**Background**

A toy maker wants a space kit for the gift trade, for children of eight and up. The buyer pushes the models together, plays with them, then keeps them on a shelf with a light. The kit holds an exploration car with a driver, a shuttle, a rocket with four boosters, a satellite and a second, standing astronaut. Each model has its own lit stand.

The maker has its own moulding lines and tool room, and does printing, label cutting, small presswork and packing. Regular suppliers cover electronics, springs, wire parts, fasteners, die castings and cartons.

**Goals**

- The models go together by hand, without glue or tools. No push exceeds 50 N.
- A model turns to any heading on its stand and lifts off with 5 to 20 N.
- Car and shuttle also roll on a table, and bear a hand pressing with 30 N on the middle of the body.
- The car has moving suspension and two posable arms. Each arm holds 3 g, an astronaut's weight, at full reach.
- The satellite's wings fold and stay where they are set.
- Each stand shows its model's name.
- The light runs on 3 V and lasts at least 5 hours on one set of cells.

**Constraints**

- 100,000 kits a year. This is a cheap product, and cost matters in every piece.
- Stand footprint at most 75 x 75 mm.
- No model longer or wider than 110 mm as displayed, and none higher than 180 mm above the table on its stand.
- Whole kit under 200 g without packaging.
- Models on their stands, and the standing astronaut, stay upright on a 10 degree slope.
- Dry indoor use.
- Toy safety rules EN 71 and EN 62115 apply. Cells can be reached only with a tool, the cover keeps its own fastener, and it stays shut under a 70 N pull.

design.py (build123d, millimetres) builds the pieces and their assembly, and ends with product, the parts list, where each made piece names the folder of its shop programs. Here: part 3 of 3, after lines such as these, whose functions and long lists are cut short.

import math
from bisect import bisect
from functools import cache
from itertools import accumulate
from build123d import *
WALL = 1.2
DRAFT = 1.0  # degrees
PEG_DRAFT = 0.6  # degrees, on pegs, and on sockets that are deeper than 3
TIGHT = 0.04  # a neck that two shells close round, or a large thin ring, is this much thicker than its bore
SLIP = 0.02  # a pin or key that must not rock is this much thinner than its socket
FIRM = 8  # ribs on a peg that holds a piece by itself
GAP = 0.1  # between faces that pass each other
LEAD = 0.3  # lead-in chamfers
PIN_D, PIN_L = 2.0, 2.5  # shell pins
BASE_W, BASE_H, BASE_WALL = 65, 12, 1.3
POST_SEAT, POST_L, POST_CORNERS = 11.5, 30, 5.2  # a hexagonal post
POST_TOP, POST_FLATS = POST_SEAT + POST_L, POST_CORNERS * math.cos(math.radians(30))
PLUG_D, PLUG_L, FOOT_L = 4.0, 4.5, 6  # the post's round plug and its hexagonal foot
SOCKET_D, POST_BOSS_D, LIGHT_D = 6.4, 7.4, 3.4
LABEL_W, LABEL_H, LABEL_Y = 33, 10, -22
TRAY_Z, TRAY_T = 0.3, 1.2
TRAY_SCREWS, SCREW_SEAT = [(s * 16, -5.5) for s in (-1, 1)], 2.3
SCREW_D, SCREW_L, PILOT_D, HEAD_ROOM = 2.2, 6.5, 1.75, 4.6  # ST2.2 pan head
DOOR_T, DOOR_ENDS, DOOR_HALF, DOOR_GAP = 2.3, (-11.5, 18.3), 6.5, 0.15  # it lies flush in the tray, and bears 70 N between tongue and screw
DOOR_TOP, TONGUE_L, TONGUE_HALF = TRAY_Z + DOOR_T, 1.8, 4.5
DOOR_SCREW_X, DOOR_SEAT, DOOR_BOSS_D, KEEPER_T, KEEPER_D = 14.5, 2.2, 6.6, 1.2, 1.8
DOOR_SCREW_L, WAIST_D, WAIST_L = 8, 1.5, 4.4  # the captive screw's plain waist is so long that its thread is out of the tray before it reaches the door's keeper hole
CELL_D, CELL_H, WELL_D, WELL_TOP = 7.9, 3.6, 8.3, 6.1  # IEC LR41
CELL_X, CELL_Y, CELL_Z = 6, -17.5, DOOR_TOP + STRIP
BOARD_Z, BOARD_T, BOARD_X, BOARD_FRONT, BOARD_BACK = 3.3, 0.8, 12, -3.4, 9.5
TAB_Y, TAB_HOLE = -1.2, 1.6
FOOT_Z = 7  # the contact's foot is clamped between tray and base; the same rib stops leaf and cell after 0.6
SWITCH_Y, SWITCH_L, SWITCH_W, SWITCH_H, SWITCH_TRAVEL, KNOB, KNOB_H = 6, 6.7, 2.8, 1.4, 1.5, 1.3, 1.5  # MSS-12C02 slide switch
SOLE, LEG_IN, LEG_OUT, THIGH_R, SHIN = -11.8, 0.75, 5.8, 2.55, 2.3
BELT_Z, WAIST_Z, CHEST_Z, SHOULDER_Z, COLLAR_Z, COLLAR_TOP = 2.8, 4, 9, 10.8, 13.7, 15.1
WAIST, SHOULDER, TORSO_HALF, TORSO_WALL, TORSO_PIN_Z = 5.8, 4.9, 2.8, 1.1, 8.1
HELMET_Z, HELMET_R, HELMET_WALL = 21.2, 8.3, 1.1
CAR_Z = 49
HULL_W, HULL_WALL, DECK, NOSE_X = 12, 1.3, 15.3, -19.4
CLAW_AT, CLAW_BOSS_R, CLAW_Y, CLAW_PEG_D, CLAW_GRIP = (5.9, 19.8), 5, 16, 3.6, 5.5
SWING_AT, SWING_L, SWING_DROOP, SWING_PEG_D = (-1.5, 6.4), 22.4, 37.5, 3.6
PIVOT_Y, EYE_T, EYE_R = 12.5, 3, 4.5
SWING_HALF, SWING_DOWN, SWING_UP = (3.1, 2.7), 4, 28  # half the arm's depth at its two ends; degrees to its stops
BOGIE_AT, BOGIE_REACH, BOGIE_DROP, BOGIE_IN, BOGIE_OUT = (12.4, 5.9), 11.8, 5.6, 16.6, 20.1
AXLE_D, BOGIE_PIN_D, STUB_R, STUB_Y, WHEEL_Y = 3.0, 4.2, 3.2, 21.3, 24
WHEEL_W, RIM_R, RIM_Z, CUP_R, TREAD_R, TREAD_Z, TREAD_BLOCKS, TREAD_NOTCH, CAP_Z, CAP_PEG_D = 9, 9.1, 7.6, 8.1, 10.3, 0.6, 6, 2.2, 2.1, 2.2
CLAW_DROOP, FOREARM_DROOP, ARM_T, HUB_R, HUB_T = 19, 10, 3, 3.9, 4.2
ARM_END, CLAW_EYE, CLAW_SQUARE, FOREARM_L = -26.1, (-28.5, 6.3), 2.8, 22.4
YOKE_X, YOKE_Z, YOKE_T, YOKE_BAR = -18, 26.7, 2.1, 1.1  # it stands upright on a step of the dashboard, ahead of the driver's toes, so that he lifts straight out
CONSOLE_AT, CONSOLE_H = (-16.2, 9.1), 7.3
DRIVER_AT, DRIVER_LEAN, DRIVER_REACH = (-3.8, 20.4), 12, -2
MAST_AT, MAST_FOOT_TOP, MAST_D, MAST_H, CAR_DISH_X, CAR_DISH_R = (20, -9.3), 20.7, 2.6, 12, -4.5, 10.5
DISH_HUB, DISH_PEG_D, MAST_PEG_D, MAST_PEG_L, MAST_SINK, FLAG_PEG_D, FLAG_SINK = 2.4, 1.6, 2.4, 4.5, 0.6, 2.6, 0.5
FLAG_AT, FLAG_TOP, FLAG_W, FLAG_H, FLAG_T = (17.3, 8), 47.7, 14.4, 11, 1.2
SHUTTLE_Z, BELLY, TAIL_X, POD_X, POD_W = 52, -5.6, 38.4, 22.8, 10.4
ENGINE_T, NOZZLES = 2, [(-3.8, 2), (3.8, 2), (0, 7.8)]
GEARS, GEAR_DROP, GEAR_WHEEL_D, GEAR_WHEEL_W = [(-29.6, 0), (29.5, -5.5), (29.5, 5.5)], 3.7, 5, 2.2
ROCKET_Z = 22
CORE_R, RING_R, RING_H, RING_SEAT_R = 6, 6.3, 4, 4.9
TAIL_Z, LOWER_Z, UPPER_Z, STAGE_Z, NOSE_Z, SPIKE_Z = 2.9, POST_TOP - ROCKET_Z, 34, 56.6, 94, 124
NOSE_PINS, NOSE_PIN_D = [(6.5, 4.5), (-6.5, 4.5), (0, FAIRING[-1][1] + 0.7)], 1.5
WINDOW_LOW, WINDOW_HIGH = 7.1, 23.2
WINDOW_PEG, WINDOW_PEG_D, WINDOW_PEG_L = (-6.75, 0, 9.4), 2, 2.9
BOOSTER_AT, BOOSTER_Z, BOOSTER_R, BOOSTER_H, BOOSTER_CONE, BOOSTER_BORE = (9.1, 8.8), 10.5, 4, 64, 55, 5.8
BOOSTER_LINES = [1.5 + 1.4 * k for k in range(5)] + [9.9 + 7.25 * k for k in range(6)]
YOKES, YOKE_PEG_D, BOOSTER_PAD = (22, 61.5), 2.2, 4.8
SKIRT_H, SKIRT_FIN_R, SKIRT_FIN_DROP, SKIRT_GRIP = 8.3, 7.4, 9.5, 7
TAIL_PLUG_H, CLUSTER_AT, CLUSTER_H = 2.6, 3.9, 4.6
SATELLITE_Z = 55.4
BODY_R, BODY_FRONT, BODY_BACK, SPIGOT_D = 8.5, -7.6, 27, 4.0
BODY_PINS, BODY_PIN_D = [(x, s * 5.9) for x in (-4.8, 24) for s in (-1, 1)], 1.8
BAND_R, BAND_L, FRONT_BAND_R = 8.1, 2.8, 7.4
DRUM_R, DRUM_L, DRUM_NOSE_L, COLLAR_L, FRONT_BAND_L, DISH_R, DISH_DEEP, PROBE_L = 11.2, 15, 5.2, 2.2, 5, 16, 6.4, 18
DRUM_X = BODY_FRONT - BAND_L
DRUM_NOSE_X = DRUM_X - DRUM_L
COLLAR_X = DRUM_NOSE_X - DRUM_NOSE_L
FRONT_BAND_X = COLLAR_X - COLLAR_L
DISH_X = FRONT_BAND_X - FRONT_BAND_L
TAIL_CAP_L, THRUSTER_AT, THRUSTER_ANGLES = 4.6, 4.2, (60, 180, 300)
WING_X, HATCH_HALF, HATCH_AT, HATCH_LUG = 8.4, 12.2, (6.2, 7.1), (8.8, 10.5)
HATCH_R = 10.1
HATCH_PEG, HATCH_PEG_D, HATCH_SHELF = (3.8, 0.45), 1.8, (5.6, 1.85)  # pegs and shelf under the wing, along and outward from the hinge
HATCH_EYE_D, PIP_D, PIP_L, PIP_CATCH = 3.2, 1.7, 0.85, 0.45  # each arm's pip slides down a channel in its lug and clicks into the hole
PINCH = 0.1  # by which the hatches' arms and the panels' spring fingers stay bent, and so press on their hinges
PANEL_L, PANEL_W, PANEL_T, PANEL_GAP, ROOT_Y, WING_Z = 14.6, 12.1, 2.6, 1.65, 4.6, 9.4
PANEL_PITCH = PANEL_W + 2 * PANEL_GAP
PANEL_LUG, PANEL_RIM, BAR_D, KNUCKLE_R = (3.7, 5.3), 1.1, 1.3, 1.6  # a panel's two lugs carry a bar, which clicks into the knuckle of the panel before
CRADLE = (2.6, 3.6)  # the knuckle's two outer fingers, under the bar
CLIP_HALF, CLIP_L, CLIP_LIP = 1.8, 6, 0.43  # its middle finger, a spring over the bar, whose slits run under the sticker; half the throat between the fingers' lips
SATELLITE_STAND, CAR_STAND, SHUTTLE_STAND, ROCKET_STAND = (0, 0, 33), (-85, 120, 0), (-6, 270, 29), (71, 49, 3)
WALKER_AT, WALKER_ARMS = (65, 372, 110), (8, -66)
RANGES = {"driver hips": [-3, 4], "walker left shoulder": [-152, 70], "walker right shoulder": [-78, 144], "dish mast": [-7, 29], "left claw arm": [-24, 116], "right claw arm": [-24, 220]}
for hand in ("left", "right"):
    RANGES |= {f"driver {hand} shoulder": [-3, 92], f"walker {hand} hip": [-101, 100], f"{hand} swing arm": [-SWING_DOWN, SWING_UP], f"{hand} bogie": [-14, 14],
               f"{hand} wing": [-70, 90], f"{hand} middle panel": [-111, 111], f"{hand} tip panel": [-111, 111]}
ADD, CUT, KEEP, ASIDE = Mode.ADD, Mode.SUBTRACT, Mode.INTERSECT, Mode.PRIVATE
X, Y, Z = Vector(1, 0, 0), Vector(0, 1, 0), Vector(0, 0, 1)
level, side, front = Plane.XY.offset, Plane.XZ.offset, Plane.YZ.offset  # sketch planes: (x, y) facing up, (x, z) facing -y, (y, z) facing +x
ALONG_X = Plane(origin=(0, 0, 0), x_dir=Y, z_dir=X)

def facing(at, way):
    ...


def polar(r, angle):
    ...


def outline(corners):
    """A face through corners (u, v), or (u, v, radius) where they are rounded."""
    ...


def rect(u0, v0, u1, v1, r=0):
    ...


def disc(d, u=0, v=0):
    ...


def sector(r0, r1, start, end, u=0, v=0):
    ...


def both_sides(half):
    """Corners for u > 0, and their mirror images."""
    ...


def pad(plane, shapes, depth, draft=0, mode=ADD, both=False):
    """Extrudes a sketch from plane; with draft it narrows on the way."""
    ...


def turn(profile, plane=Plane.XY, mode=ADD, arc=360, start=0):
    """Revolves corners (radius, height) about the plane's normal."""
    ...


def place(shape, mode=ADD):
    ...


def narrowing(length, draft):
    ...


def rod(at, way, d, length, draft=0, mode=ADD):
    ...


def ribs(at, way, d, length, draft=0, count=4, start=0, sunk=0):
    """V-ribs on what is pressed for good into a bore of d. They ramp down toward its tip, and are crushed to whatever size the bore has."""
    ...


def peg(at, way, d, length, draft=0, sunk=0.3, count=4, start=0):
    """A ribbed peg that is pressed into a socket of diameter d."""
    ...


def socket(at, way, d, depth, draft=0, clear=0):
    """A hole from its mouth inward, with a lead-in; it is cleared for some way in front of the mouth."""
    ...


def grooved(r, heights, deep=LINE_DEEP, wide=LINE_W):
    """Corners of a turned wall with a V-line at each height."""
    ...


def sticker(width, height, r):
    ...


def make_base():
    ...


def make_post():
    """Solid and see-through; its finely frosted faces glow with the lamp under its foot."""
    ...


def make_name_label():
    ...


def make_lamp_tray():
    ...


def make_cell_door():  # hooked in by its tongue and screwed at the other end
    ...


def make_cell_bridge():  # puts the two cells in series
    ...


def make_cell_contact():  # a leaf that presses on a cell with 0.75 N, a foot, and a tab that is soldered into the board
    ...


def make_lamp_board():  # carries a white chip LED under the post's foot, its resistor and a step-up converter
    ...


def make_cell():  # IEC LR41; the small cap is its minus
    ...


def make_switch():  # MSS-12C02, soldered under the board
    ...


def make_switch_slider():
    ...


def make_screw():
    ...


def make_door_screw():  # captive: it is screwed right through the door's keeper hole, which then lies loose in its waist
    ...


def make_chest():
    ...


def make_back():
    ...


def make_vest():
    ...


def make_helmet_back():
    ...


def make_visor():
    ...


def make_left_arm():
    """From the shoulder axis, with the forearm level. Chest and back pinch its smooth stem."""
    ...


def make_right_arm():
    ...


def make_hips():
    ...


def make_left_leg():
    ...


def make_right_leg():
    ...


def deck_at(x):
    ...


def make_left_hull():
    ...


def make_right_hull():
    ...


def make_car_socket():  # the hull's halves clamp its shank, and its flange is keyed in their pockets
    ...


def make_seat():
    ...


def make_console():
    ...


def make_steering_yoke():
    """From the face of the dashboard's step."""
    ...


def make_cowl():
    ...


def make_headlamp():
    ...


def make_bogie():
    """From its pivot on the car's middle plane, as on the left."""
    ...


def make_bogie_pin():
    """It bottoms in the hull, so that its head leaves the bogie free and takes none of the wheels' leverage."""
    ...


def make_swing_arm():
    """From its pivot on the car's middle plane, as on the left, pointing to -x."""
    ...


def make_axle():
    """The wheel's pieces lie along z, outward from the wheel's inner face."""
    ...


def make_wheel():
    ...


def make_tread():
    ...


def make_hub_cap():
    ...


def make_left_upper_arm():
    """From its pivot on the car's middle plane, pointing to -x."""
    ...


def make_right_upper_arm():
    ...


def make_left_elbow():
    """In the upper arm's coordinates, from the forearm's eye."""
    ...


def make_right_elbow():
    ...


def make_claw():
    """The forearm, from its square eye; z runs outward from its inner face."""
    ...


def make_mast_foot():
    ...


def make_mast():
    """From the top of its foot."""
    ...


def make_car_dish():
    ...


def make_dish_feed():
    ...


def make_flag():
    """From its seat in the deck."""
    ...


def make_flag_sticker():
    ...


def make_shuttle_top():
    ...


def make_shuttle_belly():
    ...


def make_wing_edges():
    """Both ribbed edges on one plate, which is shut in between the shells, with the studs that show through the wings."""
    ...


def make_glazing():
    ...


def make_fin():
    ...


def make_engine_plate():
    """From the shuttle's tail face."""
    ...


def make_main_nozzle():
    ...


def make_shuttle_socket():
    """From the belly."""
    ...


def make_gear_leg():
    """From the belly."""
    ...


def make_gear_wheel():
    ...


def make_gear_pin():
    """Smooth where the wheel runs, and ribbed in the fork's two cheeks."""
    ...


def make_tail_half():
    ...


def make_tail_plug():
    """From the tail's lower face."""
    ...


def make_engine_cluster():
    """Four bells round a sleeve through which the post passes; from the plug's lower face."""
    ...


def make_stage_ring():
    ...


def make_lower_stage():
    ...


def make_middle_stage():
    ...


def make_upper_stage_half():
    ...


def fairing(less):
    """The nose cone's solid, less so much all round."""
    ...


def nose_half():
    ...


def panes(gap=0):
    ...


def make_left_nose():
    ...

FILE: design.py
def make_right_nose():
    with BuildPart() as part:
        add(Rot(0, 0, 180) * nose_half())
        place(rod(Vector(WINDOW_PEG) + X * (WINDOW_PEG_L + 0.05), X, 2.8, 12, -PEG_DRAFT, ASIDE) & fairing(WALL / 2))  # backs the windows' lining
        for y, z in NOSE_PINS:
            peg((0, y, z), -X, NOSE_PIN_D, 2)
    return part.part


def make_nose_windows():
    """Six panes on a shell that lines the nose."""
    with BuildPart() as part:
        place(fairing(WALL + 0.2) & pad(front(-0.3), rect(-10, WINDOW_LOW, 10, WINDOW_HIGH), -9, DRAFT, ASIDE))
        place(fairing(0.05) & pad(front(-1), panes(0.03), -9, PEG_DRAFT, ASIDE))
        add(fairing(WALL + 1.35), mode=CUT)
        place(rod(Vector(WINDOW_PEG) - X, X, WINDOW_PEG_D + 1.9, WINDOW_PEG_L + 1, mode=ASIDE) & fairing(WALL + 0.01))
        rod(Vector(WINDOW_PEG) - X, X, WINDOW_PEG_D, 5, mode=CUT)
    return part.part


def make_spike():
    with BuildPart() as part:
        turn([(0, -WALL - 1), (1.55, -WALL - 1), (1.55, -WALL - 0.1), (1 + TIGHT / 2, -WALL - 0.05), (1 + TIGHT / 2, 0), (2.25, 0, 0.2), (1.3, 6.2), (1.1, 6.5), (1.3, 6.9), (1.3, 9.3), (1.45, 9.6), (1.35, 15.2, 1.1), (0, 15.2)])
    return part.part


def make_booster():
    """Its two sockets face +y."""
    with BuildPart() as part:
        turn([(0, 0), (BOOSTER_R - 0.2, 0), (BOOSTER_R, 0.3), *grooved(BOOSTER_R, BOOSTER_LINES, 0.25, 0.6), (BOOSTER_R, BOOSTER_CONE, 2), (0.9, BOOSTER_H, 0.9), (0, BOOSTER_H)])
        for z in YOKES:
            rod((0, BOOSTER_R - 1, z - BOOSTER_Z), Y, 4.3, BOOSTER_PAD - BOOSTER_R + 1)
            socket((0, BOOSTER_PAD, z - BOOSTER_Z), -Y, YOKE_PEG_D, 2.6)
        socket((0, 0, 0), Z, BOOSTER_BORE, BOOSTER_CONE, PEG_DRAFT)
        turn([(0, BOOSTER_CONE), (2.2, BOOSTER_CONE), (0.6, BOOSTER_H - 3.5), (0, BOOSTER_H - 3.5)], mode=CUT)
    return part.part


def make_booster_yoke():  # carries two boosters on the +x side
    x, reach = BOOSTER_AT[0], BOOSTER_AT[1] - BOOSTER_PAD
    with BuildPart() as part:
        rod((x, -reach, 0), Y, 3.6, 2 * reach)
        rod((x, 0, 0), -X, 3.2, x - CORE_R)
        peg((CORE_R, 0, 0), -X, YOKE_PEG_D, 2.6)
        for s in (-1, 1):
            peg((x, s * reach, 0), Y * s, YOKE_PEG_D, 2.2)
    return part.part


def make_booster_skirt():
    """From the booster's lower face."""
    with BuildPart() as part:
        turn([(0, -SKIRT_FIN_DROP), (0, 0), (BOOSTER_R - 0.2, 0), (BOOSTER_R - 0.1, -5.4), (BOOSTER_R + 0.15, -5.6), (BOOSTER_R + 0.2, -SKIRT_FIN_DROP)])
        for angle in (0, 90):
            fins = pad(Plane(Rot(0, 0, angle) * side(0).location), outline(both_sides([(SKIRT_FIN_R, -SKIRT_FIN_DROP), (SKIRT_FIN_R - 0.1, -5.7, 0.5), (BOOSTER_R - 0.3, -0.2)])), 1, mode=ASIDE, both=True)
            place(fins & pad(level(-SKIRT_FIN_DROP), Rot(0, 0, angle) * rect(-9, -0.75, 9, 0.75), 10, DRAFT, ASIDE))
        rod((0, 0, -SKIRT_FIN_DROP), Z, 2 * BOOSTER_R + 1.2, SKIRT_FIN_DROP - SKIRT_H, mode=CUT)
        peg((0, 0, 0), Z, BOOSTER_BORE, SKIRT_GRIP, PEG_DRAFT)
        turn([(0, -SKIRT_H), (3.1, -SKIRT_H), (2.6, -1.4), (1.7, -0.6), (1.55, SKIRT_GRIP - WALL), (0, SKIRT_GRIP - WALL)], mode=CUT)
    return part.part


# ---------------------------------------------------------------- Satellite
def body_solid(wall):
    r, fall = BODY_R - wall, 0.04 * (BODY_R - wall)
    return [(0, BODY_FRONT + wall), (r, BODY_FRONT + wall + fall, 0.6), (r, BODY_BACK - wall - fall, 0.6), (0, BODY_BACK - wall)]


def body_half(way):
    start = 0 if way > 0 else 180
    with BuildPart() as part:
        turn(body_solid(0), ALONG_X, arc=180, start=start)
        if way > 0:
            for s in (-1, 1):  # side rails
                pad(level(0), rect(BODY_FRONT + 2.4, s * (BODY_R - 1.5), BODY_BACK - 1.5, s * (BODY_R + 0.25), 0.2), 3)
        turn(body_solid(WALL), ALONG_X, CUT, 180, start)
        for x, y in BODY_PINS:
            place(rod((x, y, 0), Z * way, 3.7, 8, -DRAFT, ASIDE) & turn(body_solid(0.4), ALONG_X, ASIDE))
    return part.part


def hatch_bay():
    """The opening in the top, with its side sills."""
    with BuildPart() as part:
        pad(level(HATCH_AT[1] - 2.2), Pos(WING_X, 0) * rect(-HATCH_HALF - 0.2, -12, HATCH_HALF + 0.2, 12), 6, -DRAFT)
    return part.part


def make_satellite_top():
    (y, z), width, channel = HATCH_AT, HATCH_LUG[1] - HATCH_LUG[0], PIP_L - PIP_CATCH + GAP / 2
    with BuildPart() as part:
        add(body_half(1))
        add(hatch_bay(), mode=CUT)
        for x in (WING_X - HATCH_LUG[1], WING_X + HATCH_LUG[0]):
            for s in (-1, 1):  # hinge lugs
                lug = pad(front(x), outline([(s * (y - 1.9), z - 2.2), (s * (y + 0.9), 2.8), (s * (y + 1.9), 2.8), (s * (y + 1.8), z + 1.9, 1.7), (s * (y - 1.8), z + 1.9, 1.7)]), width, mode=ASIDE)
                place(lug & pad(level(2.5), rect(x, -10, x + width, 10), 7, PEG_DRAFT, ASIDE))
                pad(front(x), disc(PIP_D + GAP, s * y, z), width, mode=CUT)
        for k in (-1, 1):  # channels and ramps that lead the hatches' pips in
            ramp = outline([(WING_X + k * (HATCH_LUG[1] + u), z + v) for u, v in ((0, 0), (-channel, 0), (-channel, 1.2), (-channel - 0.5, 2), (0, 2))])
            for s in (-1, 1):
                pad(side(s * y), ramp, (PIP_D + GAP) / 2, mode=CUT, both=True)
        rod((BODY_FRONT - 1, 0, 0), X, SPIGOT_D + 0.2, BODY_BACK - BODY_FRONT + 2, mode=CUT)
        for x, y in BODY_PINS:
            socket((x, y, 0), Z, BODY_PIN_D, PIN_L + 0.2)
    return part.part


def make_satellite_bottom():
    low = POST_TOP - SATELLITE_Z
    with BuildPart() as part:
        add(body_half(-1))
        rod((0, 0, WALL + 1.2 - BODY_R), -Z, SOCKET_D + 0.1, WALL + 1.2 - BODY_R - low, PEG_DRAFT)
        socket((0, 0, low), Z, PLUG_D, PLUG_L + 0.3, PEG_DRAFT)
        for s in (-1, 1):  # equipment boxes
            place(pad(level(-5.4), rect(16, s * 2.5, 21, s * 5.6, 0.8), -2.9, 3, ASIDE) - turn(body_solid(0.5), ALONG_X, ASIDE))
        pad(front(BODY_FRONT + 2.4), [rect(s * 7.25, -3.9, s * 9, -6) for s in (-1, 1)], BODY_BACK - BODY_FRONT - 3.9, mode=CUT)  # a line along each side
        for x, way in ((BODY_FRONT, -X), (BODY_BACK, X)):  # pegs for the rings, the drum and the tail cap
            peg((x, 0, 0), way, SPIGOT_D, BAND_L + 2.8, sunk=WALL)
        for x, y in BODY_PINS:
            peg((x, y, 0), Z, BODY_PIN_D, PIN_L - 0.1)
    return part.part


def band(r, length, bore, draft=0):
    """A blue ring with studs round it; the satellite's round pieces lie along z, away from its body."""
    with BuildPart() as part:
        rod((0, 0, 0), Z, 2 * r, length, DRAFT)
        for k in range(12):
            turn([(0, 0), (0.9, 0), (0.85, length * 0.7, 0.6), (0, length * 0.7)], facing((*polar(r - 0.55, 15 + 30 * k), 0), Z))
        turn([(SPIGOT_D / 2 + WALL, length - WALL), (r - WALL, length - WALL), (r - WALL + 0.08, 0), (SPIGOT_D / 2 + WALL - 0.08, 0)], mode=CUT)
        socket((0, 0, length), -Z, bore, length, draft)
    return part.part


def make_satellite_band():
    return band(BAND_R, BAND_L, SPIGOT_D)


def make_rear_band():
    """A flange against the body, and ribs behind it."""
    with BuildPart() as part:
        turn([(0, 0), (BAND_R, 0), (BAND_R, 1), (BAND_R - 0.9, 1), (BAND_R - 0.9, BAND_L), (0, BAND_L)])
        pad(level(1), [Rot(0, 0, 22.5 + 45 * k) * rect(BAND_R - 1.2, -0.45, BAND_R - 0.1, 0.45) for k in range(8)], BAND_L - 1)
        turn([(SPIGOT_D / 2 + WALL, BAND_L - WALL), (BAND_R - 2, BAND_L - WALL), (BAND_R - 2, 0), (SPIGOT_D / 2 + WALL, 0)], mode=CUT)
        socket((0, 0, BAND_L), -Z, SPIGOT_D, BAND_L)
    return part.part


def make_front_band():
    return band(FRONT_BAND_R, FRONT_BAND_L, SPIGOT_D + 2 * narrowing(FRONT_BAND_L + COLLAR_L, PEG_DRAFT), PEG_DRAFT)


def make_drum():
    with BuildPart() as part:
        turn([(0, 0), (8.6, 0, 0.3), (8.7, 1.2), (DRUM_R - 0.15, 5, 2), (DRUM_R, DRUM_L), (0, DRUM_L)])
        for k in range(8):  # raised panels
            turn([(DRUM_R - 0.8, 5.2), (DRUM_R + 0.2, 5.6), (DRUM_R + 0.35, DRUM_L), (DRUM_R - 0.8, DRUM_L)], arc=24, start=45 * k - 2)
        turn([(SPIGOT_D / 2 + WALL, WALL), (7.5, WALL), (7.55, 1.7), (DRUM_R - WALL - 0.1, 5.4), (DRUM_R - WALL, DRUM_L - 3), (DRUM_R - WALL, DRUM_L), (0, DRUM_L), (0, 3), (SPIGOT_D / 2 + WALL, 3)], mode=CUT)
        socket((0, 0, 0), Z, SPIGOT_D, 3)
    return part.part


def make_drum_nose():
    lip = DRUM_R - WALL - SLIP / 2
    with BuildPart() as part:
        turn([(0, DRUM_NOSE_L), (7.4, DRUM_NOSE_L), (DRUM_R - 0.05, 1.6, 3), (DRUM_R, 0), (lip, 0), (lip - narrowing(2.1, PEG_DRAFT), -2.1), (lip - LEAD, -2.4), (lip - 1.1, -2.4), (lip - 1.2, 1.9), (6.9, DRUM_NOSE_L - WALL), (SPIGOT_D / 2 + WALL, DRUM_NOSE_L - WALL), (SPIGOT_D / 2 + WALL, DRUM_NOSE_L - 3), (0, DRUM_NOSE_L - 3)])
        ribs((0, 0, 0), -Z, 2 * (DRUM_R - WALL), 2, count=FIRM)
        socket((0, 0, DRUM_NOSE_L), -Z, SPIGOT_D, 3, PEG_DRAFT)
    return part.part


def make_collar():
    with BuildPart() as part:
        turn([(SPIGOT_D / 2 + 0.1, 0), (7.6, 0), (8.9, COLLAR_L + 1), (8.9, COLLAR_L + 1.6), (FRONT_BAND_R + 0.55, COLLAR_L + 1.6), (FRONT_BAND_R + 0.5, COLLAR_L), (SPIGOT_D / 2 + 0.1, COLLAR_L)])
    return part.part


def make_satellite_dish():
    stem = FRONT_BAND_L + COLLAR_L
    with BuildPart() as part:
        turn([(0, 0), (6, 0), (12, 2, 16), (DISH_R, DISH_DEEP - 1.2), (DISH_R, DISH_DEEP), (DISH_R - 0.9, DISH_DEEP), (11.5, 3.2, 15), (5.2, 1.3), (5, 2.8, 0.3), (2.6, 2.8), (2.5, 3.7, 0.3), (1.45, 3.7), (1.28, PROBE_L, 0.3), (0, PROBE_L)])
        rod((0, 0, PROBE_L), -Z, 1.1, 0.3, mode=CUT)
        peg((0, 0, -stem), -Z, SPIGOT_D, 2.8, PEG_DRAFT, sunk=stem + 0.3)
        ribs((0, 0, 0), -Z, SPIGOT_D + 2 * narrowing(stem, PEG_DRAFT), 2.4, PEG_DRAFT)  # for the front band
    return part.part


def make_tail_cap():
    with BuildPart() as part:
        turn([(0, 0), (BAND_R + 0.2, 0), (BAND_R + 0.25, 0.6), (10.3, TAIL_CAP_L - 1), (10.2, TAIL_CAP_L, 0.3), (0, TAIL_CAP_L)])
        turn([(SPIGOT_D / 2 + WALL, 0), (7.1, 0), (7.1, TAIL_CAP_L - 1.8), (SPIGOT_D / 2 + WALL, TAIL_CAP_L - 1.8)], mode=CUT)
        socket((0, 0, 0), Z, SPIGOT_D, 3)
        for angle in THRUSTER_ANGLES:
            socket((*polar(THRUSTER_AT, angle), TAIL_CAP_L), -Z, PIN_D, 1.9)
    return part.part


def make_thruster():
    with BuildPart() as part:
        turn([(0, 0), (1.6, 0), (1.7, 1.5), (2.2, 3.2, 2), (2.3, 4.8), (1.4, 4.8), (1.1, 2.6), (0, 2.6)])
        peg((0, 0, 0), -Z, PIN_D, 1.8, count=FIRM)
    return part.part


def make_hatch():
    """From its hinge line, as on the right; the wing stands on its shelf, and the cover's free ends are the springs of its two arms."""
    y, z = HATCH_AT
    shelf, inner, arm = WING_Z - PANEL_T / 2 - z, ROOT_Y - 0.4 - y, HATCH_LUG[1] + 0.15
    face = HATCH_LUG[1] - narrowing(z - 2.5, PEG_DRAFT)
    with BuildPart() as part:
        pad(front(0), sector(HATCH_R - WALL, HATCH_R, 66, 87.5, -y, -z), HATCH_HALF, both=True)
        pad(front(0), disc(2 * (y - GAP)), HATCH_HALF, mode=KEEP, both=True)  # its edge stays on its own side of the middle as the wing rises
        pad(level(0), rect(-2.4, -y, 2.4, 1.3 - y, 0.4), 4, mode=CUT)  # fingernail notch
        pad(front(0), outline([(inner, 2.2), (inner - 0.9, 1.4), (inner, -0.5), (HATCH_SHELF[1], -0.5, 0.8), (HATCH_SHELF[1], shelf), (inner, shelf)]), HATCH_SHELF[0], both=True)
        for s in (-1, 1):
            pad(front(s * arm), [outline([(inner, 2.25), (inner - 0.7, 1.3), (-1.3, -0.7), (0.45, 1.45)]), disc(HATCH_EYE_D)], s * (HATCH_HALF - arm))
            turn([(0, 0), (1.4, 0), (1.1, arm - face + PINCH), (PIP_D / 2, arm - face + PINCH), (PIP_D / 2, arm - face + PIP_L - 0.12), (PIP_D / 2 - 0.15, arm - face + PIP_L), (0, arm - face + PIP_L)], facing((s * arm, 0, 0), -X * s))
            peg((s * HATCH_PEG[0], HATCH_PEG[1], shelf), Z, HATCH_PEG_D, PANEL_T - 0.2, count=FIRM)
    return part.part


def panel(lugs, knuckle):
    """A solar panel from its inner hinge line, with y outward."""
    r, half, start, edge = PANEL_T / 2, PANEL_L / 2, PANEL_GAP + (1.2 if lugs else 4), PANEL_GAP + PANEL_W
    hinge, under = Pos(PANEL_PITCH, 0), PANEL_T / 2 - WALL
    with BuildPart() as part:
        pad(level(-r), rect(-half, PANEL_GAP, half, edge, 0.5), PANEL_T)
        chamfer(part.faces().sort_by(Axis.Z)[-1].edges(), 0.25)
        pad(level(-r), rect(WALL - half, start, half - WALL, edge - WALL, 0.4), PANEL_T - WALL, mode=CUT)
        if lugs:
            for s in (-1, 1):
                pad(front(s * PANEL_LUG[0]), outline([(0.25 - r, 0.25 - r, 1), (PANEL_GAP + 0.3, 0.25 - r), (PANEL_GAP + 0.3, r - 0.25), (0.25 - r, r - 0.25, 1)]), s * (PANEL_LUG[1] - PANEL_LUG[0]))
            pad(front(0), disc(BAR_D), PANEL_LUG[0], both=True)
        if knuckle:
            pad(level(-r), rect(-CRADLE[0], PANEL_PITCH - CLIP_L, CRADLE[0], edge + 1), PANEL_T, mode=CUT)
            clip = [(-CLIP_L - 0.1, under), (-1.2, under), (-0.6, CLIP_LIP), (1.3, CLIP_LIP), (1.45, 0.65), (0.9, KNUCKLE_R - GAP / 2, 1), (-0.6, KNUCKLE_R - GAP / 2), (-1.2, r), (-CLIP_L - 0.1, r)]
            pad(front(0), hinge * (outline(clip) - disc(BAR_D, 0, -PINCH)), CLIP_HALF, both=True)
            cradle = [(-PANEL_GAP - 0.3, -r), (-1, -r), (-0.5, -KNUCKLE_R), (0.3, -KNUCKLE_R), (1, -1.3), (1.45, -0.65), (1.3, -CLIP_LIP), (0, -CLIP_LIP), (-BAR_D / 2, 0), (-BAR_D / 2, r - 0.25, 0.3), (-PANEL_GAP - 0.3, r - 0.25)]
            for s in (-1, 1):
                pad(front(s * CRADLE[0]), hinge * (outline(cradle) - disc(BAR_D)), s * (CRADLE[1] - CRADLE[0]))
    return part.part


def make_root_panel():
    with BuildPart() as part:
        add(panel(False, True))
        for s in (-1, 1):  # the sticker covers them
            socket((s * HATCH_PEG[0], HATCH_AT[0] + HATCH_PEG[1] - ROOT_Y + PANEL_GAP, -PANEL_T / 2), Z, HATCH_PEG_D, PANEL_T)
    return part.part


def make_middle_panel():
    return panel(True, True)


def make_tip_panel():
    return panel(True, False)


def make_panel_sticker():
    return sticker(PANEL_L - 2 * PANEL_RIM, PANEL_W - 2 * PANEL_RIM, 0.5)


# ---------------------------------------------------------------- Places
def model_on(stand, z):
    return Pos(stand[0], stand[1], z) * Rot(0, 0, stand[2])


def at_side(spot, y=0):
    return Pos(spot[0], y, spot[1])


SIDES = (-1, 1)  # left, right
STANDS = [Pos(x, y, 0) for x, y, _ in (CAR_STAND, SHUTTLE_STAND, ROCKET_STAND, SATELLITE_STAND)]
CAR, SHUTTLE, ROCKET, SATELLITE = model_on(CAR_STAND, CAR_Z), model_on(SHUTTLE_STAND, SHUTTLE_Z), model_on(ROCKET_STAND, ROCKET_Z), model_on(SATELLITE_STAND, SATELLITE_Z)
OUTWARD = {s: Rot(-90 * s, 0, 0) for s in SIDES}
BOGIES = [CAR * at_side(BOGIE_AT) * Rot(0, 0, 180 * (s > 0)) for s in SIDES]
SWINGS = [CAR * at_side(SWING_AT) * Rot(0, -SWING_DROOP, 0) * Rot(180 * (s > 0), 0, 0) for s in SIDES]
FRONT_AXLE = Vector(SWING_AT) - Vector(polar(SWING_L, SWING_DROOP))

AXLES = [(FRONT_AXLE.X, FRONT_AXLE.Y), *((BOGIE_AT[0] + k * BOGIE_REACH, BOGIE_AT[1] - BOGIE_DROP) for k in (-1, 1))]
WHEELS = [CAR * at_side(axle, s * WHEEL_Y) * OUTWARD[s] for s in SIDES for axle in AXLES]
CLAW = CAR * at_side(CLAW_AT) * Rot(0, -CLAW_DROOP, 0)
MAST = CAR * Pos(*MAST_AT, MAST_FOOT_TOP)
FLAG = CAR * Pos(*FLAG_AT, 0)
FIGURES = [CAR * at_side(DRIVER_AT) * Rot(0, DRIVER_LEAN, 0), model_on(WALKER_AT, -SOLE)]
LEGS = [FIGURES[0] * Rot(0, 90 - DRIVER_LEAN, 0), FIGURES[1]]
LEFT_ARMS, RIGHT_ARMS = ([f * Pos(0, 0, SHOULDER_Z) * Rot(0, angle, 0) for f, angle in zip(FIGURES, (DRIVER_REACH - DRIVER_LEAN, lifted))] for lifted in WALKER_ARMS)
GEAR_LEGS = [SHUTTLE * Pos(x, y, BELLY) for x, y in GEARS]
GEAR_AXLES = [leg * Pos(0, 0, -GEAR_DROP) * Rot(90, 0, 0) for leg in GEAR_LEGS]
HALVES = [ROCKET * Rot(0, 0, angle) for angle in (0, 180)]
BOOSTERS = [half * Pos(BOOSTER_AT[0], s * BOOSTER_AT[1], BOOSTER_Z) * Rot(0, 0, 180 * (s > 0)) for half in HALVES for s in SIDES]
WINGS = [SATELLITE * Pos(WING_X, 0, 0) * Rot(0, 0, 180 * (s < 0)) for s in SIDES]
PANELS = [[wing * Pos(0, ROOT_Y - PANEL_GAP + k * PANEL_PITCH, WING_Z) for wing in WINGS] for k in range(3)]
FORWARD, AFT = Rot(0, -90, 0), Rot(0, 90, 0)
TAIL_CAP = SATELLITE * Pos(BODY_BACK + BAND_L, 0, 0) * AFT


def copies(make, places):
    piece = make()
    return [spot * piece for spot in places]


def on_stands(*spots):
    return [stand * spot for stand in STANDS for spot in spots]


if __name__ == "__main__":
    assembly = Compound(children=[
        *copies(make_base, STANDS),  # Base
        *copies(make_post, on_stands(Pos(0, 0, POST_SEAT))),  # Post
        *copies(make_name_label, on_stands(Pos(0, LABEL_Y, BASE_H))),  # Name label
        *copies(make_lamp_tray, STANDS),  # Lamp tray
        *copies(make_cell_door, on_stands(Pos(0, CELL_Y, 0))),  # Cell door
        *copies(make_cell_bridge, on_stands(Pos(0, CELL_Y, DOOR_TOP))),  # Cell bridge
        *copies(make_cell_contact, on_stands(*(Pos(s * CELL_X, TAB_Y, FOOT_Z) for s in SIDES))),  # Cell contact
        *copies(make_cell, on_stands(Pos(-CELL_X, CELL_Y, CELL_Z), Pos(CELL_X, CELL_Y, CELL_Z + CELL_H) * Rot(180, 0, 0))),  # Cell
        *copies(make_lamp_board, on_stands(Pos(0, 0, BOARD_Z))),  # Lamp board
        *copies(make_switch, on_stands(Pos(0, SWITCH_Y, BOARD_Z))),  # Switch
        *copies(make_switch_slider, on_stands(Pos(-SWITCH_TRAVEL / 2, SWITCH_Y, BOARD_Z))),  # Switch slider
        *copies(make_screw, on_stands(*(Pos(x, y, SCREW_SEAT) * Rot(180, 0, 0) for x, y in TRAY_SCREWS))),  # Screw
        *copies(make_door_screw, on_stands(Pos(DOOR_SCREW_X, CELL_Y, DOOR_SEAT) * Rot(180, 0, 0))),  # Door screw

        *copies(make_chest, FIGURES),  # Chest
        *copies(make_back, FIGURES),  # Back
        *copies(make_vest, FIGURES),  # Vest
        *copies(make_hips, FIGURES),  # Hips
        *copies(make_helmet_back, [f * Pos(0, 0, HELMET_Z) for f in FIGURES]),  # Helmet back
        *copies(make_visor, [f * Pos(0, 0, HELMET_Z) for f in FIGURES]),  # Visor
        *copies(make_left_arm, LEFT_ARMS),  # Left arm
        *copies(make_right_arm, RIGHT_ARMS),  # Right arm
        *copies(make_left_leg, LEGS),  # Left leg
        *copies(make_right_leg, LEGS),  # Right leg

        CAR * make_left_hull(),  # Left hull-1
        CAR * make_right_hull(),  # Right hull-1
        CAR * make_car_socket(),  # Car socket-1
        CAR * make_seat(),  # Seat-1
        *copies(make_console, [CAR * Pos(CONSOLE_AT[0], s * CONSOLE_AT[1], DECK - GAP) for s in SIDES]),  # Console
        CAR * Pos(YOKE_X, 0, YOKE_Z) * make_steering_yoke(),  # Steering yoke-1
        CAR * make_cowl(),  # Cowl-1
        CAR * make_headlamp(),  # Headlamp-1
        *copies(make_bogie, BOGIES),  # Bogie
        *copies(make_bogie_pin, [CAR * at_side(BOGIE_AT, s * PIVOT_Y) * OUTWARD[s] for s in SIDES]),  # Bogie pin
        *copies(make_swing_arm, SWINGS),  # Swing arm
        *copies(make_axle, WHEELS),  # Axle
        *copies(make_wheel, WHEELS),  # Wheel
        *copies(make_tread, WHEELS),  # Tread
        *copies(make_hub_cap, [wheel * Pos(0, 0, CAP_Z) for wheel in WHEELS]),  # Hub cap
        CLAW * make_left_upper_arm(),  # Left upper arm-1
        CLAW * make_right_upper_arm(),  # Right upper arm-1
        CLAW * at_side(CLAW_EYE) * make_left_elbow(),  # Left elbow-1
        CLAW * at_side(CLAW_EYE) * make_right_elbow(),  # Right elbow-1
        *copies(make_claw, [CLAW * at_side(CLAW_EYE, s * (CLAW_Y + GAP)) * Rot(0, -FOREARM_DROOP, 0) * OUTWARD[s] for s in SIDES]),  # Claw
        MAST * make_mast_foot(),  # Mast foot-1
        MAST * make_mast(),  # Mast-1
        MAST * Pos(CAR_DISH_X, 0, MAST_H) * FORWARD * make_car_dish(),  # Car dish-1
        MAST * Pos(CAR_DISH_X - DISH_HUB, 0, MAST_H) * FORWARD * make_dish_feed(),  # Dish feed-1
        FLAG * Pos(0, 0, deck_at(FLAG_AT[0]) - FLAG_SINK) * make_flag(),  # Flag-1
        FLAG * Pos(FLAG_W / 2 + 0.4, -FLAG_T / 2, FLAG_TOP - FLAG_H / 2) * OUTWARD[-1] * make_flag_sticker(),  # Flag sticker-1

        SHUTTLE * make_shuttle_top(),  # Shuttle top-1
        SHUTTLE * make_shuttle_belly(),  # Shuttle belly-1
        SHUTTLE * make_wing_edges(),  # Wing edges-1
        SHUTTLE * make_glazing(),  # Glazing-1
        SHUTTLE * make_fin(),  # Fin-1
        SHUTTLE * Pos(TAIL_X, 0, 0) * make_engine_plate(),  # Engine plate-1
        *copies(make_main_nozzle, [SHUTTLE * Pos(TAIL_X + ENGINE_T, y, z) * AFT for y, z in NOZZLES]),  # Main nozzle
        SHUTTLE * Pos(0, 0, BELLY) * make_shuttle_socket(),  # Shuttle socket-1
        *copies(make_gear_leg, GEAR_LEGS),  # Gear leg
        *copies(make_gear_wheel, GEAR_AXLES),  # Gear wheel
        *copies(make_gear_pin, GEAR_AXLES),  # Gear pin

        *copies(make_tail_half, [half * Pos(0, 0, TAIL_Z) for half in HALVES]),  # Tail half
        ROCKET * Pos(0, 0, TAIL_Z) * make_tail_plug(),  # Tail plug-1
        ROCKET * Pos(0, 0, TAIL_Z - TAIL_PLUG_H) * make_engine_cluster(),  # Engine cluster-1
        *copies(make_stage_ring, [ROCKET * Pos(0, 0, z - RING_H) for z in (LOWER_Z, STAGE_Z)]),  # Stage ring
        ROCKET * Pos(0, 0, LOWER_Z) * make_lower_stage(),  # Lower stage-1
        ROCKET * Pos(0, 0, UPPER_Z) * make_middle_stage(),  # Middle stage-1
        *copies(make_upper_stage_half, [half * Pos(0, 0, STAGE_Z) for half in HALVES]),  # Upper stage half
        ROCKET * Pos(0, 0, NOSE_Z) * make_left_nose(),  # Left nose-1
        ROCKET * Pos(0, 0, NOSE_Z) * make_right_nose(),  # Right nose-1
        ROCKET * Pos(0, 0, NOSE_Z) * make_nose_windows(),  # Nose windows-1
        ROCKET * Pos(0, 0, SPIKE_Z) * make_spike(),  # Spike-1
        *copies(make_booster, BOOSTERS),  # Booster
        *copies(make_booster_skirt, BOOSTERS),  # Booster skirt
        *copies(make_booster_yoke, [half * Pos(0, 0, z) for half in HALVES for z in YOKES]),  # Booster yoke

        SATELLITE * make_satellite_top(),  # Satellite top-1
        SATELLITE * make_satellite_bottom(),  # Satellite bottom-1
        SATELLITE * Pos(BODY_FRONT, 0, 0) * FORWARD * make_satellite_band(),  # Satellite band-1
        SATELLITE * Pos(BODY_BACK, 0, 0) * AFT * make_rear_band(),  # Rear band-1
        SATELLITE * Pos(DRUM_X, 0, 0) * FORWARD * make_drum(),  # Drum-1
        SATELLITE * Pos(DRUM_NOSE_X, 0, 0) * FORWARD * make_drum_nose(),  # Drum nose-1
        SATELLITE * Pos(COLLAR_X, 0, 0) * FORWARD * make_collar(),  # Collar-1
        SATELLITE * Pos(FRONT_BAND_X, 0, 0) * FORWARD * make_front_band(),  # Front band-1
        SATELLITE * Pos(DISH_X, 0, 0) * FORWARD * make_satellite_dish(),  # Satellite dish-1
        TAIL_CAP * make_tail_cap(),  # Tail cap-1
        *copies(make_thruster, [TAIL_CAP * Pos(*polar(THRUSTER_AT, angle), TAIL_CAP_L) for angle in THRUSTER_ANGLES]),  # Thruster
        *copies(make_hatch, [wing * Pos(0, *HATCH_AT) for wing in WINGS]),  # Hatch
        *copies(make_root_panel, PANELS[0]),  # Root panel
        *copies(make_middle_panel, PANELS[1]),  # Middle panel
        *copies(make_tip_panel, PANELS[2]),  # Tip panel
        *copies(make_panel_sticker, [p * Pos(0, PANEL_PITCH / 2, PANEL_T / 2) for pair in PANELS for p in pair]),  # Panel sticker
    ])

    # ------------------------------------------------------------ Pieces
    WHITE, GREY, PALE, BLACK = "#f4f2ec plastic", "#7a7c80 plastic", "#a5a2a2 plastic", "#202022 plastic"
    BLUE = "#1290cc plastic"  # deeply tinted polycarbonate, which lets the lamp shine through
    MOULDED = {
        WHITE: ["Chest", "Back", "Left arm", "Right arm", "Left hull", "Right hull", "Car socket", "Cowl", "Wheel", "Left upper arm", "Right upper arm", "Claw", "Shuttle top", "Shuttle belly", "Fin", "Tail half", "Lower stage", "Middle stage",
                "Upper stage half", "Left nose", "Right nose", "Booster", "Booster yoke", "Satellite top", "Satellite bottom", "Drum", "Drum nose", "Collar", "Hatch"],
        GREY: ["Vest", "Hips", "Left leg", "Right leg", "Console", "Steering yoke", "Left elbow", "Right elbow", "Mast foot", "Mast", "Car dish", "Dish feed", "Shuttle socket", "Gear leg", "Tail plug", "Spike", "Satellite dish", "Root panel", "Middle panel", "Tip panel"],
        PALE: ["Tread"],
        BLACK: ["Base", "Lamp tray", "Cell door", "Seat", "Bogie pin", "Hub cap", "Flag", "Engine plate", "Gear wheel", "Gear pin", "Booster skirt", "Tail cap"],
        BLUE: ["Post", "Helmet back", "Visor", "Headlamp", "Wing edges", "Glazing", "Main nozzle", "Engine cluster", "Stage ring", "Nose windows", "Satellite band", "Rear band", "Front band", "Thruster"],
    }

    def made(name, material, finish):
        return {name: {"folder": name.lower().replace(" ", "_"), "material": material, "finish": finish}}

    pieces = {k: v for finish, names in MOULDED.items() for name in names for k, v in made(name, "PC" if finish == BLUE else "ABS", finish).items()}
    pieces |= made("Bogie", "acetal (POM)", BLACK) | made("Swing arm", "acetal (POM)", BLACK) | made("Axle", "acetal (POM)", BLACK)  # they bear a hand on the car, and run on ABS
    pieces |= made("Name label", "PET", "#43206a plastic") | made("Flag sticker", "PET", "#1c9ad8 plastic") | made("Panel sticker", "PET", "#5577b8 plastic")
    pieces |= made("Cell bridge", "phosphor bronze", "nickel") | made("Cell contact", "phosphor bronze", "nickel") | made("Lamp board", "FR4", "green")
    pieces["Cell contact"]["flexible"] = True
    pieces["Cell"] = {"bought": "LR41 alkaline button cell 1.5 V", "finish": "nickel", "material": "steel", "grams": 0.6}
    pieces["Switch"] = {"bought": "slide switch MSS-12C02 12 V 50 mA", "finish": "nickel", "material": "steel", "grams": 0.06}
    pieces["Switch slider"] = {"bought": "slide switch MSS-12C02 12 V 50 mA", "finish": "black plastic", "material": "PA6", "grams": 0.01}
    pieces["Screw"] = {"bought": "TAPPING 2.2x6.5"}
    pieces["Door screw"] = {"bought": "captive pan-head tapping screw ST2.2x8, waisted", "finish": "zinc steel", "material": "steel", "grams": 0.25,
                            "threads": [{"male": True, "d": SCREW_D, "pitch": -0.8, "from": [0, 0, -WAIST_L], "to": [0, 0, -DOOR_SCREW_L]}]}

    # ------------------------------------------------------------ Bodies, joins, joints and order of assembly
    bodies, joins, joints = {"stands": []}, [], []

    def each(names, *numbers):
        return [f"{name}-{k}" for name in names.split(", ") for k in numbers or (1,)]

    def pressed(*pairs):
        joins.extend([a, b, "press"] for a, b in pairs)

    def spot(frame, point=(0, 0, 0)):
        return [round(v, 4) for v in (frame * Pos(point)).position]

    def way(frame, direction):
        return [round(v, 6) for v in (frame * Pos(direction)).position - frame.position]

    def hinge(name, on, parts, frame, at, axis, holds_by=None, **more):
        bodies[name] = parts
        joints.append({"name": name, "type": "hinge", "on": on, "moves": name, "at": spot(frame, at), "axis": way(frame, axis), **({"range": RANGES[name]} if name in RANGES else {}), **({"holds_by": holds_by} if holds_by else {}), **more})

    def put(parts, frame=None, direction=Z, travel=20):
        parts = [parts] if isinstance(parts, str) else parts
        return {"put": parts, "from": way(frame, direction), "travel": travel} if frame else {"put": parts}

    def group(name, steps, frame=None, direction=Z, travel=20):
        return [{"group": name, "steps": steps}, put("@" + name, frame, direction, travel)]

    # Stands. In each, two cells give 3 V falling to 1.8 V, at about 4 mA: cell plus, contact, switch, step-up converter, contact, cell minus; the bridge on the door links the two cells.
    # The converter's rail of 3.6 V feeds the LED with 2.4 mA through its resistor, at one brightness until the cells are spent, after about six hours.
    # The cells' own resistance limits a short to about 0.1 A, so there is no fuse. Nothing is driven, and no wire leaves a base: only the post is lit.
    order = []
    for n, stand in enumerate(STANDS, 1):
        base, post, label, tray, door, bridge, board, switch, slider = each("Base, Post, Name label, Lamp tray, Cell door, Cell bridge, Lamp board, Switch, Switch slider", n)
        contacts, cells = each("Cell contact", 2 * n - 1, 2 * n), each("Cell", 2 * n - 1, 2 * n)
        pressed((post, base), (board, tray), (bridge, door))
        joins += [[label, base, "glue"], *([part, board, "solder"] for part in (switch, *contacts))]
        bodies[f"switch {n}"] = [slider]
        joints.append({"name": f"switch {n}", "type": "slide", "on": "stands", "moves": f"switch {n}", "at": spot(stand, (0, SWITCH_Y, BOARD_Z - SWITCH_H)), "axis": [1, 0, 0], "range": [0, SWITCH_TRAVEL], "holds_by": [switch, slider]})
        lamp = [put(board), put([switch, slider], stand, -Z), put(contacts, stand), put(tray, stand, -Z)]
        hooked = {"put": [f"@door {n}"], "turn": {"at": spot(stand, (DOOR_ENDS[0] - DOOR_GAP, CELL_Y, TRAY_Z + TRAY_T)), "axis": [0, 1, 0], "angle": 12}, "path": [[2.2, 0, -0.45], [0, 0, -20]]}
        order += group(f"stand {n}", [put(base), *group(f"lamp {n}", lamp, stand, -Z), put(each("Screw", 2 * n - 1, 2 * n), stand, -Z), put(cells, stand, -Z), {"group": f"door {n}", "steps": [put(door), put(bridge, stand)]}, hooked,
                                      put(f"Door screw-{n}", stand, -Z), put(label, stand), put(post, stand)], stand if n > 1 else None)

    # The models turn on their posts. They lift off against the friction of the oval plug, and not only against their weight
    hinge("car", "stands", each("Left hull, Right hull, Car socket, Seat, Steering yoke, Cowl, Headlamp, Mast foot, Flag, Flag sticker, Left leg, Right leg") + each("Console, Bogie pin", 1, 2), STANDS[0], (0, 0, POST_TOP), Z, ["Post-1", "Car socket-1"], lifts_off=True)
    hinge("shuttle", "stands", each("Shuttle top, Shuttle belly, Wing edges, Glazing, Fin, Engine plate, Shuttle socket") + each("Main nozzle", 1, 2, 3) + each("Gear leg, Gear pin", 1, 2, 3), STANDS[1], (0, 0, POST_TOP), Z, ["Post-2", "Shuttle socket-1"], lifts_off=True)
    hinge("rocket", "stands", each("Tail plug, Engine cluster, Lower stage, Middle stage, Left nose, Right nose, Nose windows, Spike") + each("Tail half, Stage ring, Upper stage half", 1, 2) + each("Booster, Booster skirt, Booster yoke", 1, 2, 3, 4),
          STANDS[2], (0, 0, POST_TOP), Z, ["Post-3", "Lower stage-1"], lifts_off=True)
    hinge("satellite", "stands", each("Satellite top, Satellite bottom, Drum, Drum nose, Collar, Front band, Satellite dish, Tail cap, Satellite band, Rear band") + each("Thruster", 1, 2, 3), STANDS[3], (0, 0, POST_TOP), Z, ["Post-4", "Satellite bottom-1"], lifts_off=True)

    # Astronauts. Both have the same two hips, which turn 100 degrees each way. The driver's legs are plugged into the seat, so his hips are one joint, with the range that seat and consoles leave him
    hinge("driver hips", "car", each("Hips, Chest, Back, Vest"), FIGURES[0], (0, 0, 0), Y, ["Hips-1", "Left leg-1"])
    hinge("walker left hip", "stands", each("Hips, Chest, Back, Vest", 2), FIGURES[1], (0, -LEG_IN, 0), -Y, ["Hips-2", "Left leg-2"], lifted=True)
    hinge("walker right hip", "walker left hip", ["Right leg-2"], FIGURES[1], (0, LEG_IN, 0), Y, ["Hips-2", "Right leg-2"], lifted=True)
    figures = []
    for n, (who, torso, frame) in enumerate(zip(("driver", "walker"), ("driver hips", "walker left hip"), FIGURES), 1):
        chest, back, vest, hips, helmet, visor, *limbs = each("Chest, Back, Vest, Hips, Helmet back, Visor, Left arm, Right arm, Left leg, Right leg", n)
        pressed((chest, back), (vest, back), (visor, helmet))
        hinge(f"{who} neck", torso, [helmet, visor], frame, (0, 0, COLLAR_TOP), Z, [back, helmet])
        for s, hand, arm, leg in zip(SIDES, ("left", "right"), limbs[:2], limbs[2:]):
            hinge(f"{who} {hand} shoulder", torso, [arm], frame, (0, s * SHOULDER, SHOULDER_Z), Y, [arm, back])
            joins.append([leg, hips, "snap"])  # the leg clicks onto its peg and then turns on it
        legs = group(f"{who} legs", [put(hips), put(limbs[2:], LEGS[n - 1], -X)], frame, -X)
        figures.append([put(back), *legs, put(limbs[:2], frame, -X), put(chest, frame, -X), put(vest, frame), put(helmet, frame, X), put(visor, frame, -X)])

    # Exploration car
    pressed(("Right hull-1", "Left hull-1"), ("Car socket-1", "Left hull-1"), ("Car socket-1", "Right hull-1"), ("Seat-1", "Left hull-1"), ("Seat-1", "Right hull-1"), ("Cowl-1", "Seat-1"), ("Headlamp-1", "Cowl-1"), ("Steering yoke-1", "Seat-1"), ("Mast foot-1", "Left hull-1"), ("Flag-1", "Right hull-1"),
            ("Car dish-1", "Mast-1"), ("Dish feed-1", "Mast-1"), ("Left leg-1", "Seat-1"), ("Right leg-1", "Seat-1"))
    joins.append(["Flag sticker-1", "Flag-1", "glue"])
    stops = [{"joint": f"{hand} swing arm", "at": angle, "between": [f"Swing arm-{n}", f"{hand.title()} hull-1"]} for n, hand in enumerate(("left", "right"), 1) for angle in (-SWING_DOWN, SWING_UP)]
    hinge("dish mast", "car", each("Mast, Car dish, Dish feed"), MAST, (0, 0, 0), Z, ["Mast-1", "Mast foot-1"], lifts_off=True)  # it pulls out against the friction of its oval peg
    car = [put("Left hull-1"), put("Car socket-1", CAR, Y), put("Right hull-1", CAR, Y), *group("seat", [put("Seat-1"), {"put": ["Steering yoke-1"], "path": [[4, 0, 0], [0, 0, 20]]}], CAR), put(each("Console", 1, 2), CAR), put("Cowl-1", CAR, -X), put("Headlamp-1", CAR, -X)]
    for n, (s, hand) in enumerate(zip(SIDES, ("left", "right")), 1):
        hull, upper, elbow = each(f"{hand.title()} hull, {hand.title()} upper arm, {hand.title()} elbow")
        console, swing, bogie, pin, claw = each("Console, Swing arm, Bogie, Bogie pin, Claw", n)
        pressed((console, hull), (pin, hull), (elbow, upper), (claw, elbow))
        joins += [[upper, hull, "snap"], [swing, hull, "snap"]]  # each clicks home on a split peg and then turns on it
        hinge(f"{hand} swing arm", "car", [swing, f"Axle-{3 * n - 2}", f"Hub cap-{3 * n - 2}"], CAR, (SWING_AT[0], s * PIVOT_Y, SWING_AT[1]), Y, [hull, swing])
        hinge(f"{hand} bogie", "car", [bogie, *each("Axle, Hub cap", 3 * n - 1, 3 * n)], CAR, (BOGIE_AT[0], s * BOGIE_IN, BOGIE_AT[1]), Y, "load")  # it rocks freely as the ground lifts its wheels
        hinge(f"{hand} claw arm", "car", [upper, elbow, claw], CLAW, (0, s * CLAW_Y, 0), Y, [upper, hull])
        car += [put(swing, CAR, Y * s), put(bogie, CAR, Y * s), put(pin, CAR, Y * s), *group(f"{hand} claw", [put(upper), put(elbow, CAR, -Y * s), put(claw, CAR, Y * s)], CAR, Y * s)]
        for k, row in zip(range(3 * n - 2, 3 * n + 1), ("front", "middle", "rear")):
            axle, wheel, tread, cap = each("Axle, Wheel, Tread, Hub cap", k)
            pressed((axle, swing if row == "front" else bogie), (tread, wheel), (cap, axle))
            hinge(f"{hand} {row} wheel", f"{hand} swing arm" if row == "front" else f"{hand} bogie", [wheel, tread], WHEELS[k - 1], (0, 0, 1), Z * s)
            car += group(f"wheel {k}", [put(wheel), put(tread, CAR, -Y * s), put(axle, CAR, -Y * s), put(cap, CAR, Y * s)], CAR, Y * s)
    car += [put("Mast foot-1", CAR), *group("flag", [put("Flag-1"), put("Flag sticker-1", CAR, -Y)], CAR),
            *group("dish", [put("Mast-1"), put("Car dish-1", CAR, -X), put("Dish feed-1", CAR, -X)], CAR, Z, 45), *group("driver", figures[0], CAR, Z, 40)]

    # Shuttle
    pressed(("Shuttle top-1", "Shuttle belly-1"), *((part, "Shuttle top-1") for part in each("Glazing, Fin, Engine plate")), ("Shuttle socket-1", "Shuttle belly-1"), *((part, "Engine plate-1") for part in each("Main nozzle", 1, 2, 3)))
    shuttle = [put("Shuttle top-1"), put("Wing edges-1", SHUTTLE, -Z), put("Shuttle belly-1", SHUTTLE, -Z), put(each("Glazing, Fin"), SHUTTLE), put("Engine plate-1", SHUTTLE, X), put(each("Main nozzle", 1, 2, 3), SHUTTLE, X), put("Shuttle socket-1", SHUTTLE, -Z)]
    for n, name in enumerate(("nose", "left main", "right main"), 1):
        leg, wheel, pin = each("Gear leg, Gear wheel, Gear pin", n)
        pressed((leg, "Shuttle belly-1"), (pin, leg))
        hinge(f"{name} wheel", "shuttle", [wheel], GEAR_AXLES[n - 1], (0, 0, 0), Z)
        shuttle += group(f"{name} gear", [put(leg), put(wheel, SHUTTLE, -Z), put(pin, SHUTTLE, -Y)], SHUTTLE, -Z)

    # Rocket
    pressed(("Middle stage-1", "Lower stage-1"), each("Tail half", 1, 2), each("Upper stage half", 1, 2), ("Right nose-1", "Left nose-1"), ("Nose windows-1", "Left nose-1"), ("Engine cluster-1", "Tail plug-1"))
    rocket = [put("Lower stage-1"), put("Middle stage-1", ROCKET), put("Stage ring-1", ROCKET, -Z), put("Stage ring-2", ROCKET), put("Tail half-1", ROCKET, -X), put("Tail plug-1", ROCKET, X), put("Tail half-2", ROCKET, X), put("Engine cluster-1", ROCKET, -Z),
              put("Upper stage half-1", ROCKET, -X), put("Upper stage half-2", ROCKET, X), *group("nose", [put("Left nose-1"), put("Nose windows-1", ROCKET, X), put("Spike-1", ROCKET, X)], ROCKET, -X), put("Right nose-1", ROCKET, X)]
    for n, half in enumerate(HALVES, 1):
        boosters, skirts, yokes = (each(name, 2 * n - 1, 2 * n) for name in ("Booster", "Booster skirt", "Booster yoke"))
        pressed(*zip(skirts, boosters), *((yoke, booster) for yoke in yokes for booster in boosters), (yokes[0], "Lower stage-1"), (yokes[1], f"Upper stage half-{3 - n}"))
        rocket += group(f"boosters {n}", [put(boosters[0]), put(yokes, half, Y), put(boosters[1], half, Y), put(skirts, half, -Z)], half, X)

    # Satellite
    pressed(*((part, "Satellite bottom-1") for part in each("Satellite top, Drum, Tail cap, Satellite band, Rear band")), ("Drum nose-1", "Drum-1"), ("Satellite dish-1", "Drum nose-1"), ("Front band-1", "Satellite dish-1"), *((part, "Tail cap-1") for part in each("Thruster", 1, 2, 3)))
    satellite = [put("Satellite bottom-1"), put("Satellite top-1", SATELLITE)]
    for n, hand in enumerate(("left", "right"), 1):
        hatch, root, middle, tip = each("Hatch, Root panel, Middle panel, Tip panel", n)
        stickers = each("Panel sticker", n, n + 2, n + 4)
        pressed((root, hatch))
        joins += [[film, part, "glue"] for film, part in zip(stickers, (root, middle, tip))]
        joins += [[hatch, "Satellite top-1", "snap"], [middle, root, "snap"], [tip, middle, "snap"]]  # each clicks in and then turns
        hinge(f"{hand} wing", "satellite", [hatch, root, stickers[0]], WINGS[n - 1], (0, *HATCH_AT), X, [hatch, "Satellite top-1"])
        hinge(f"{hand} middle panel", f"{hand} wing", [middle, stickers[1]], PANELS[1][n - 1], (0, 0, 0), X, [middle, root])
        hinge(f"{hand} tip panel", f"{hand} middle panel", [tip, stickers[2]], PANELS[2][n - 1], (0, 0, 0), X, [tip, middle])
        wing = [put(root), put(middle, WINGS[n - 1], Y), put(tip, WINGS[n - 1], Y), put(stickers, SATELLITE)]
        satellite += [put(hatch, SATELLITE), *group(f"{hand} panels", wing, SATELLITE)]
    satellite += [*(put(part, SATELLITE, -X) for part in each("Satellite band, Drum, Drum nose, Collar, Front band, Satellite dish")), put("Rear band-1", SATELLITE, X), put("Tail cap-1", SATELLITE, X), put(each("Thruster", 1, 2, 3), SATELLITE, X)]

    for name, steps in (("car", car), ("shuttle", shuttle), ("rocket", rocket), ("satellite", satellite), ("walker", figures[1])):
        order += group(name, steps, STANDS[0], Z, 40)

    def pair(name, value):
        return {name.format(hand): value for hand in ("left", "right")}

    wheels = {f"{hand} {row} wheel": -540 for hand in ("left", "right") for row in ("front", "middle", "rear")}
    product = {
        "name": "Space display kit",
        "yearly": 100000,
        "pieces": pieces,
        "bodies": bodies,
        "joins": joins,
        "joints": joints,
        "stops": stops,
        "order": order,
        "drives": [],  # every joint is set by hand
        "tools": [{"on": f"Claw-{n}", "at": spot(CLAW * at_side(CLAW_EYE, s * (CLAW_Y + ARM_T / 2)) * Rot(0, -FOREARM_DROOP, 0), (-FOREARM_L, 0, 0)), "payload_kg": 0.003} for n, s in enumerate(SIDES, 1)],
        "spec": {"grams": 165, "volts": 3},
        "show": [
            {"move": {**{f"switch {n}": SWITCH_TRAVEL for n in range(1, 5)}, **pair("{} wing", 35), **pair("{} middle panel", -60), **pair("{} tip panel", 80)}, "light": True, "seconds": 1},
            {"move": {**pair("{} wing", 0), **pair("{} middle panel", 0), **pair("{} tip panel", 0), **pair("{} claw arm", 55), **pair("{} swing arm", 20), **pair("driver {} shoulder", 50), "walker left shoulder": -40, "walker right shoulder": 70, "walker neck": 30, "walker right hip": 30}, "seconds": 1.5},
            {"move": {**wheels, "left bogie": 8, "right bogie": -8, "dish mast": 25, "driver neck": 40, "nose wheel": 360, **pair("{} main wheel", 360), "walker left hip": 5, "driver hips": 3, "shuttle": -60, "satellite": 90, "rocket": 90}, "seconds": 2},
            {"move": {**pair("{} claw arm", 0), **pair("{} swing arm", 0), **pair("{} bogie", 0), "dish mast": 0, "driver neck": 0, "driver hips": 0, **pair("driver {} shoulder", 0), **pair("walker {} shoulder", 0), **pair("walker {} hip", 0), "walker neck": 0, "car": -45, "shuttle": 0, "satellite": 0, "rocket": 0}, "seconds": 1.5},
        ],
    }
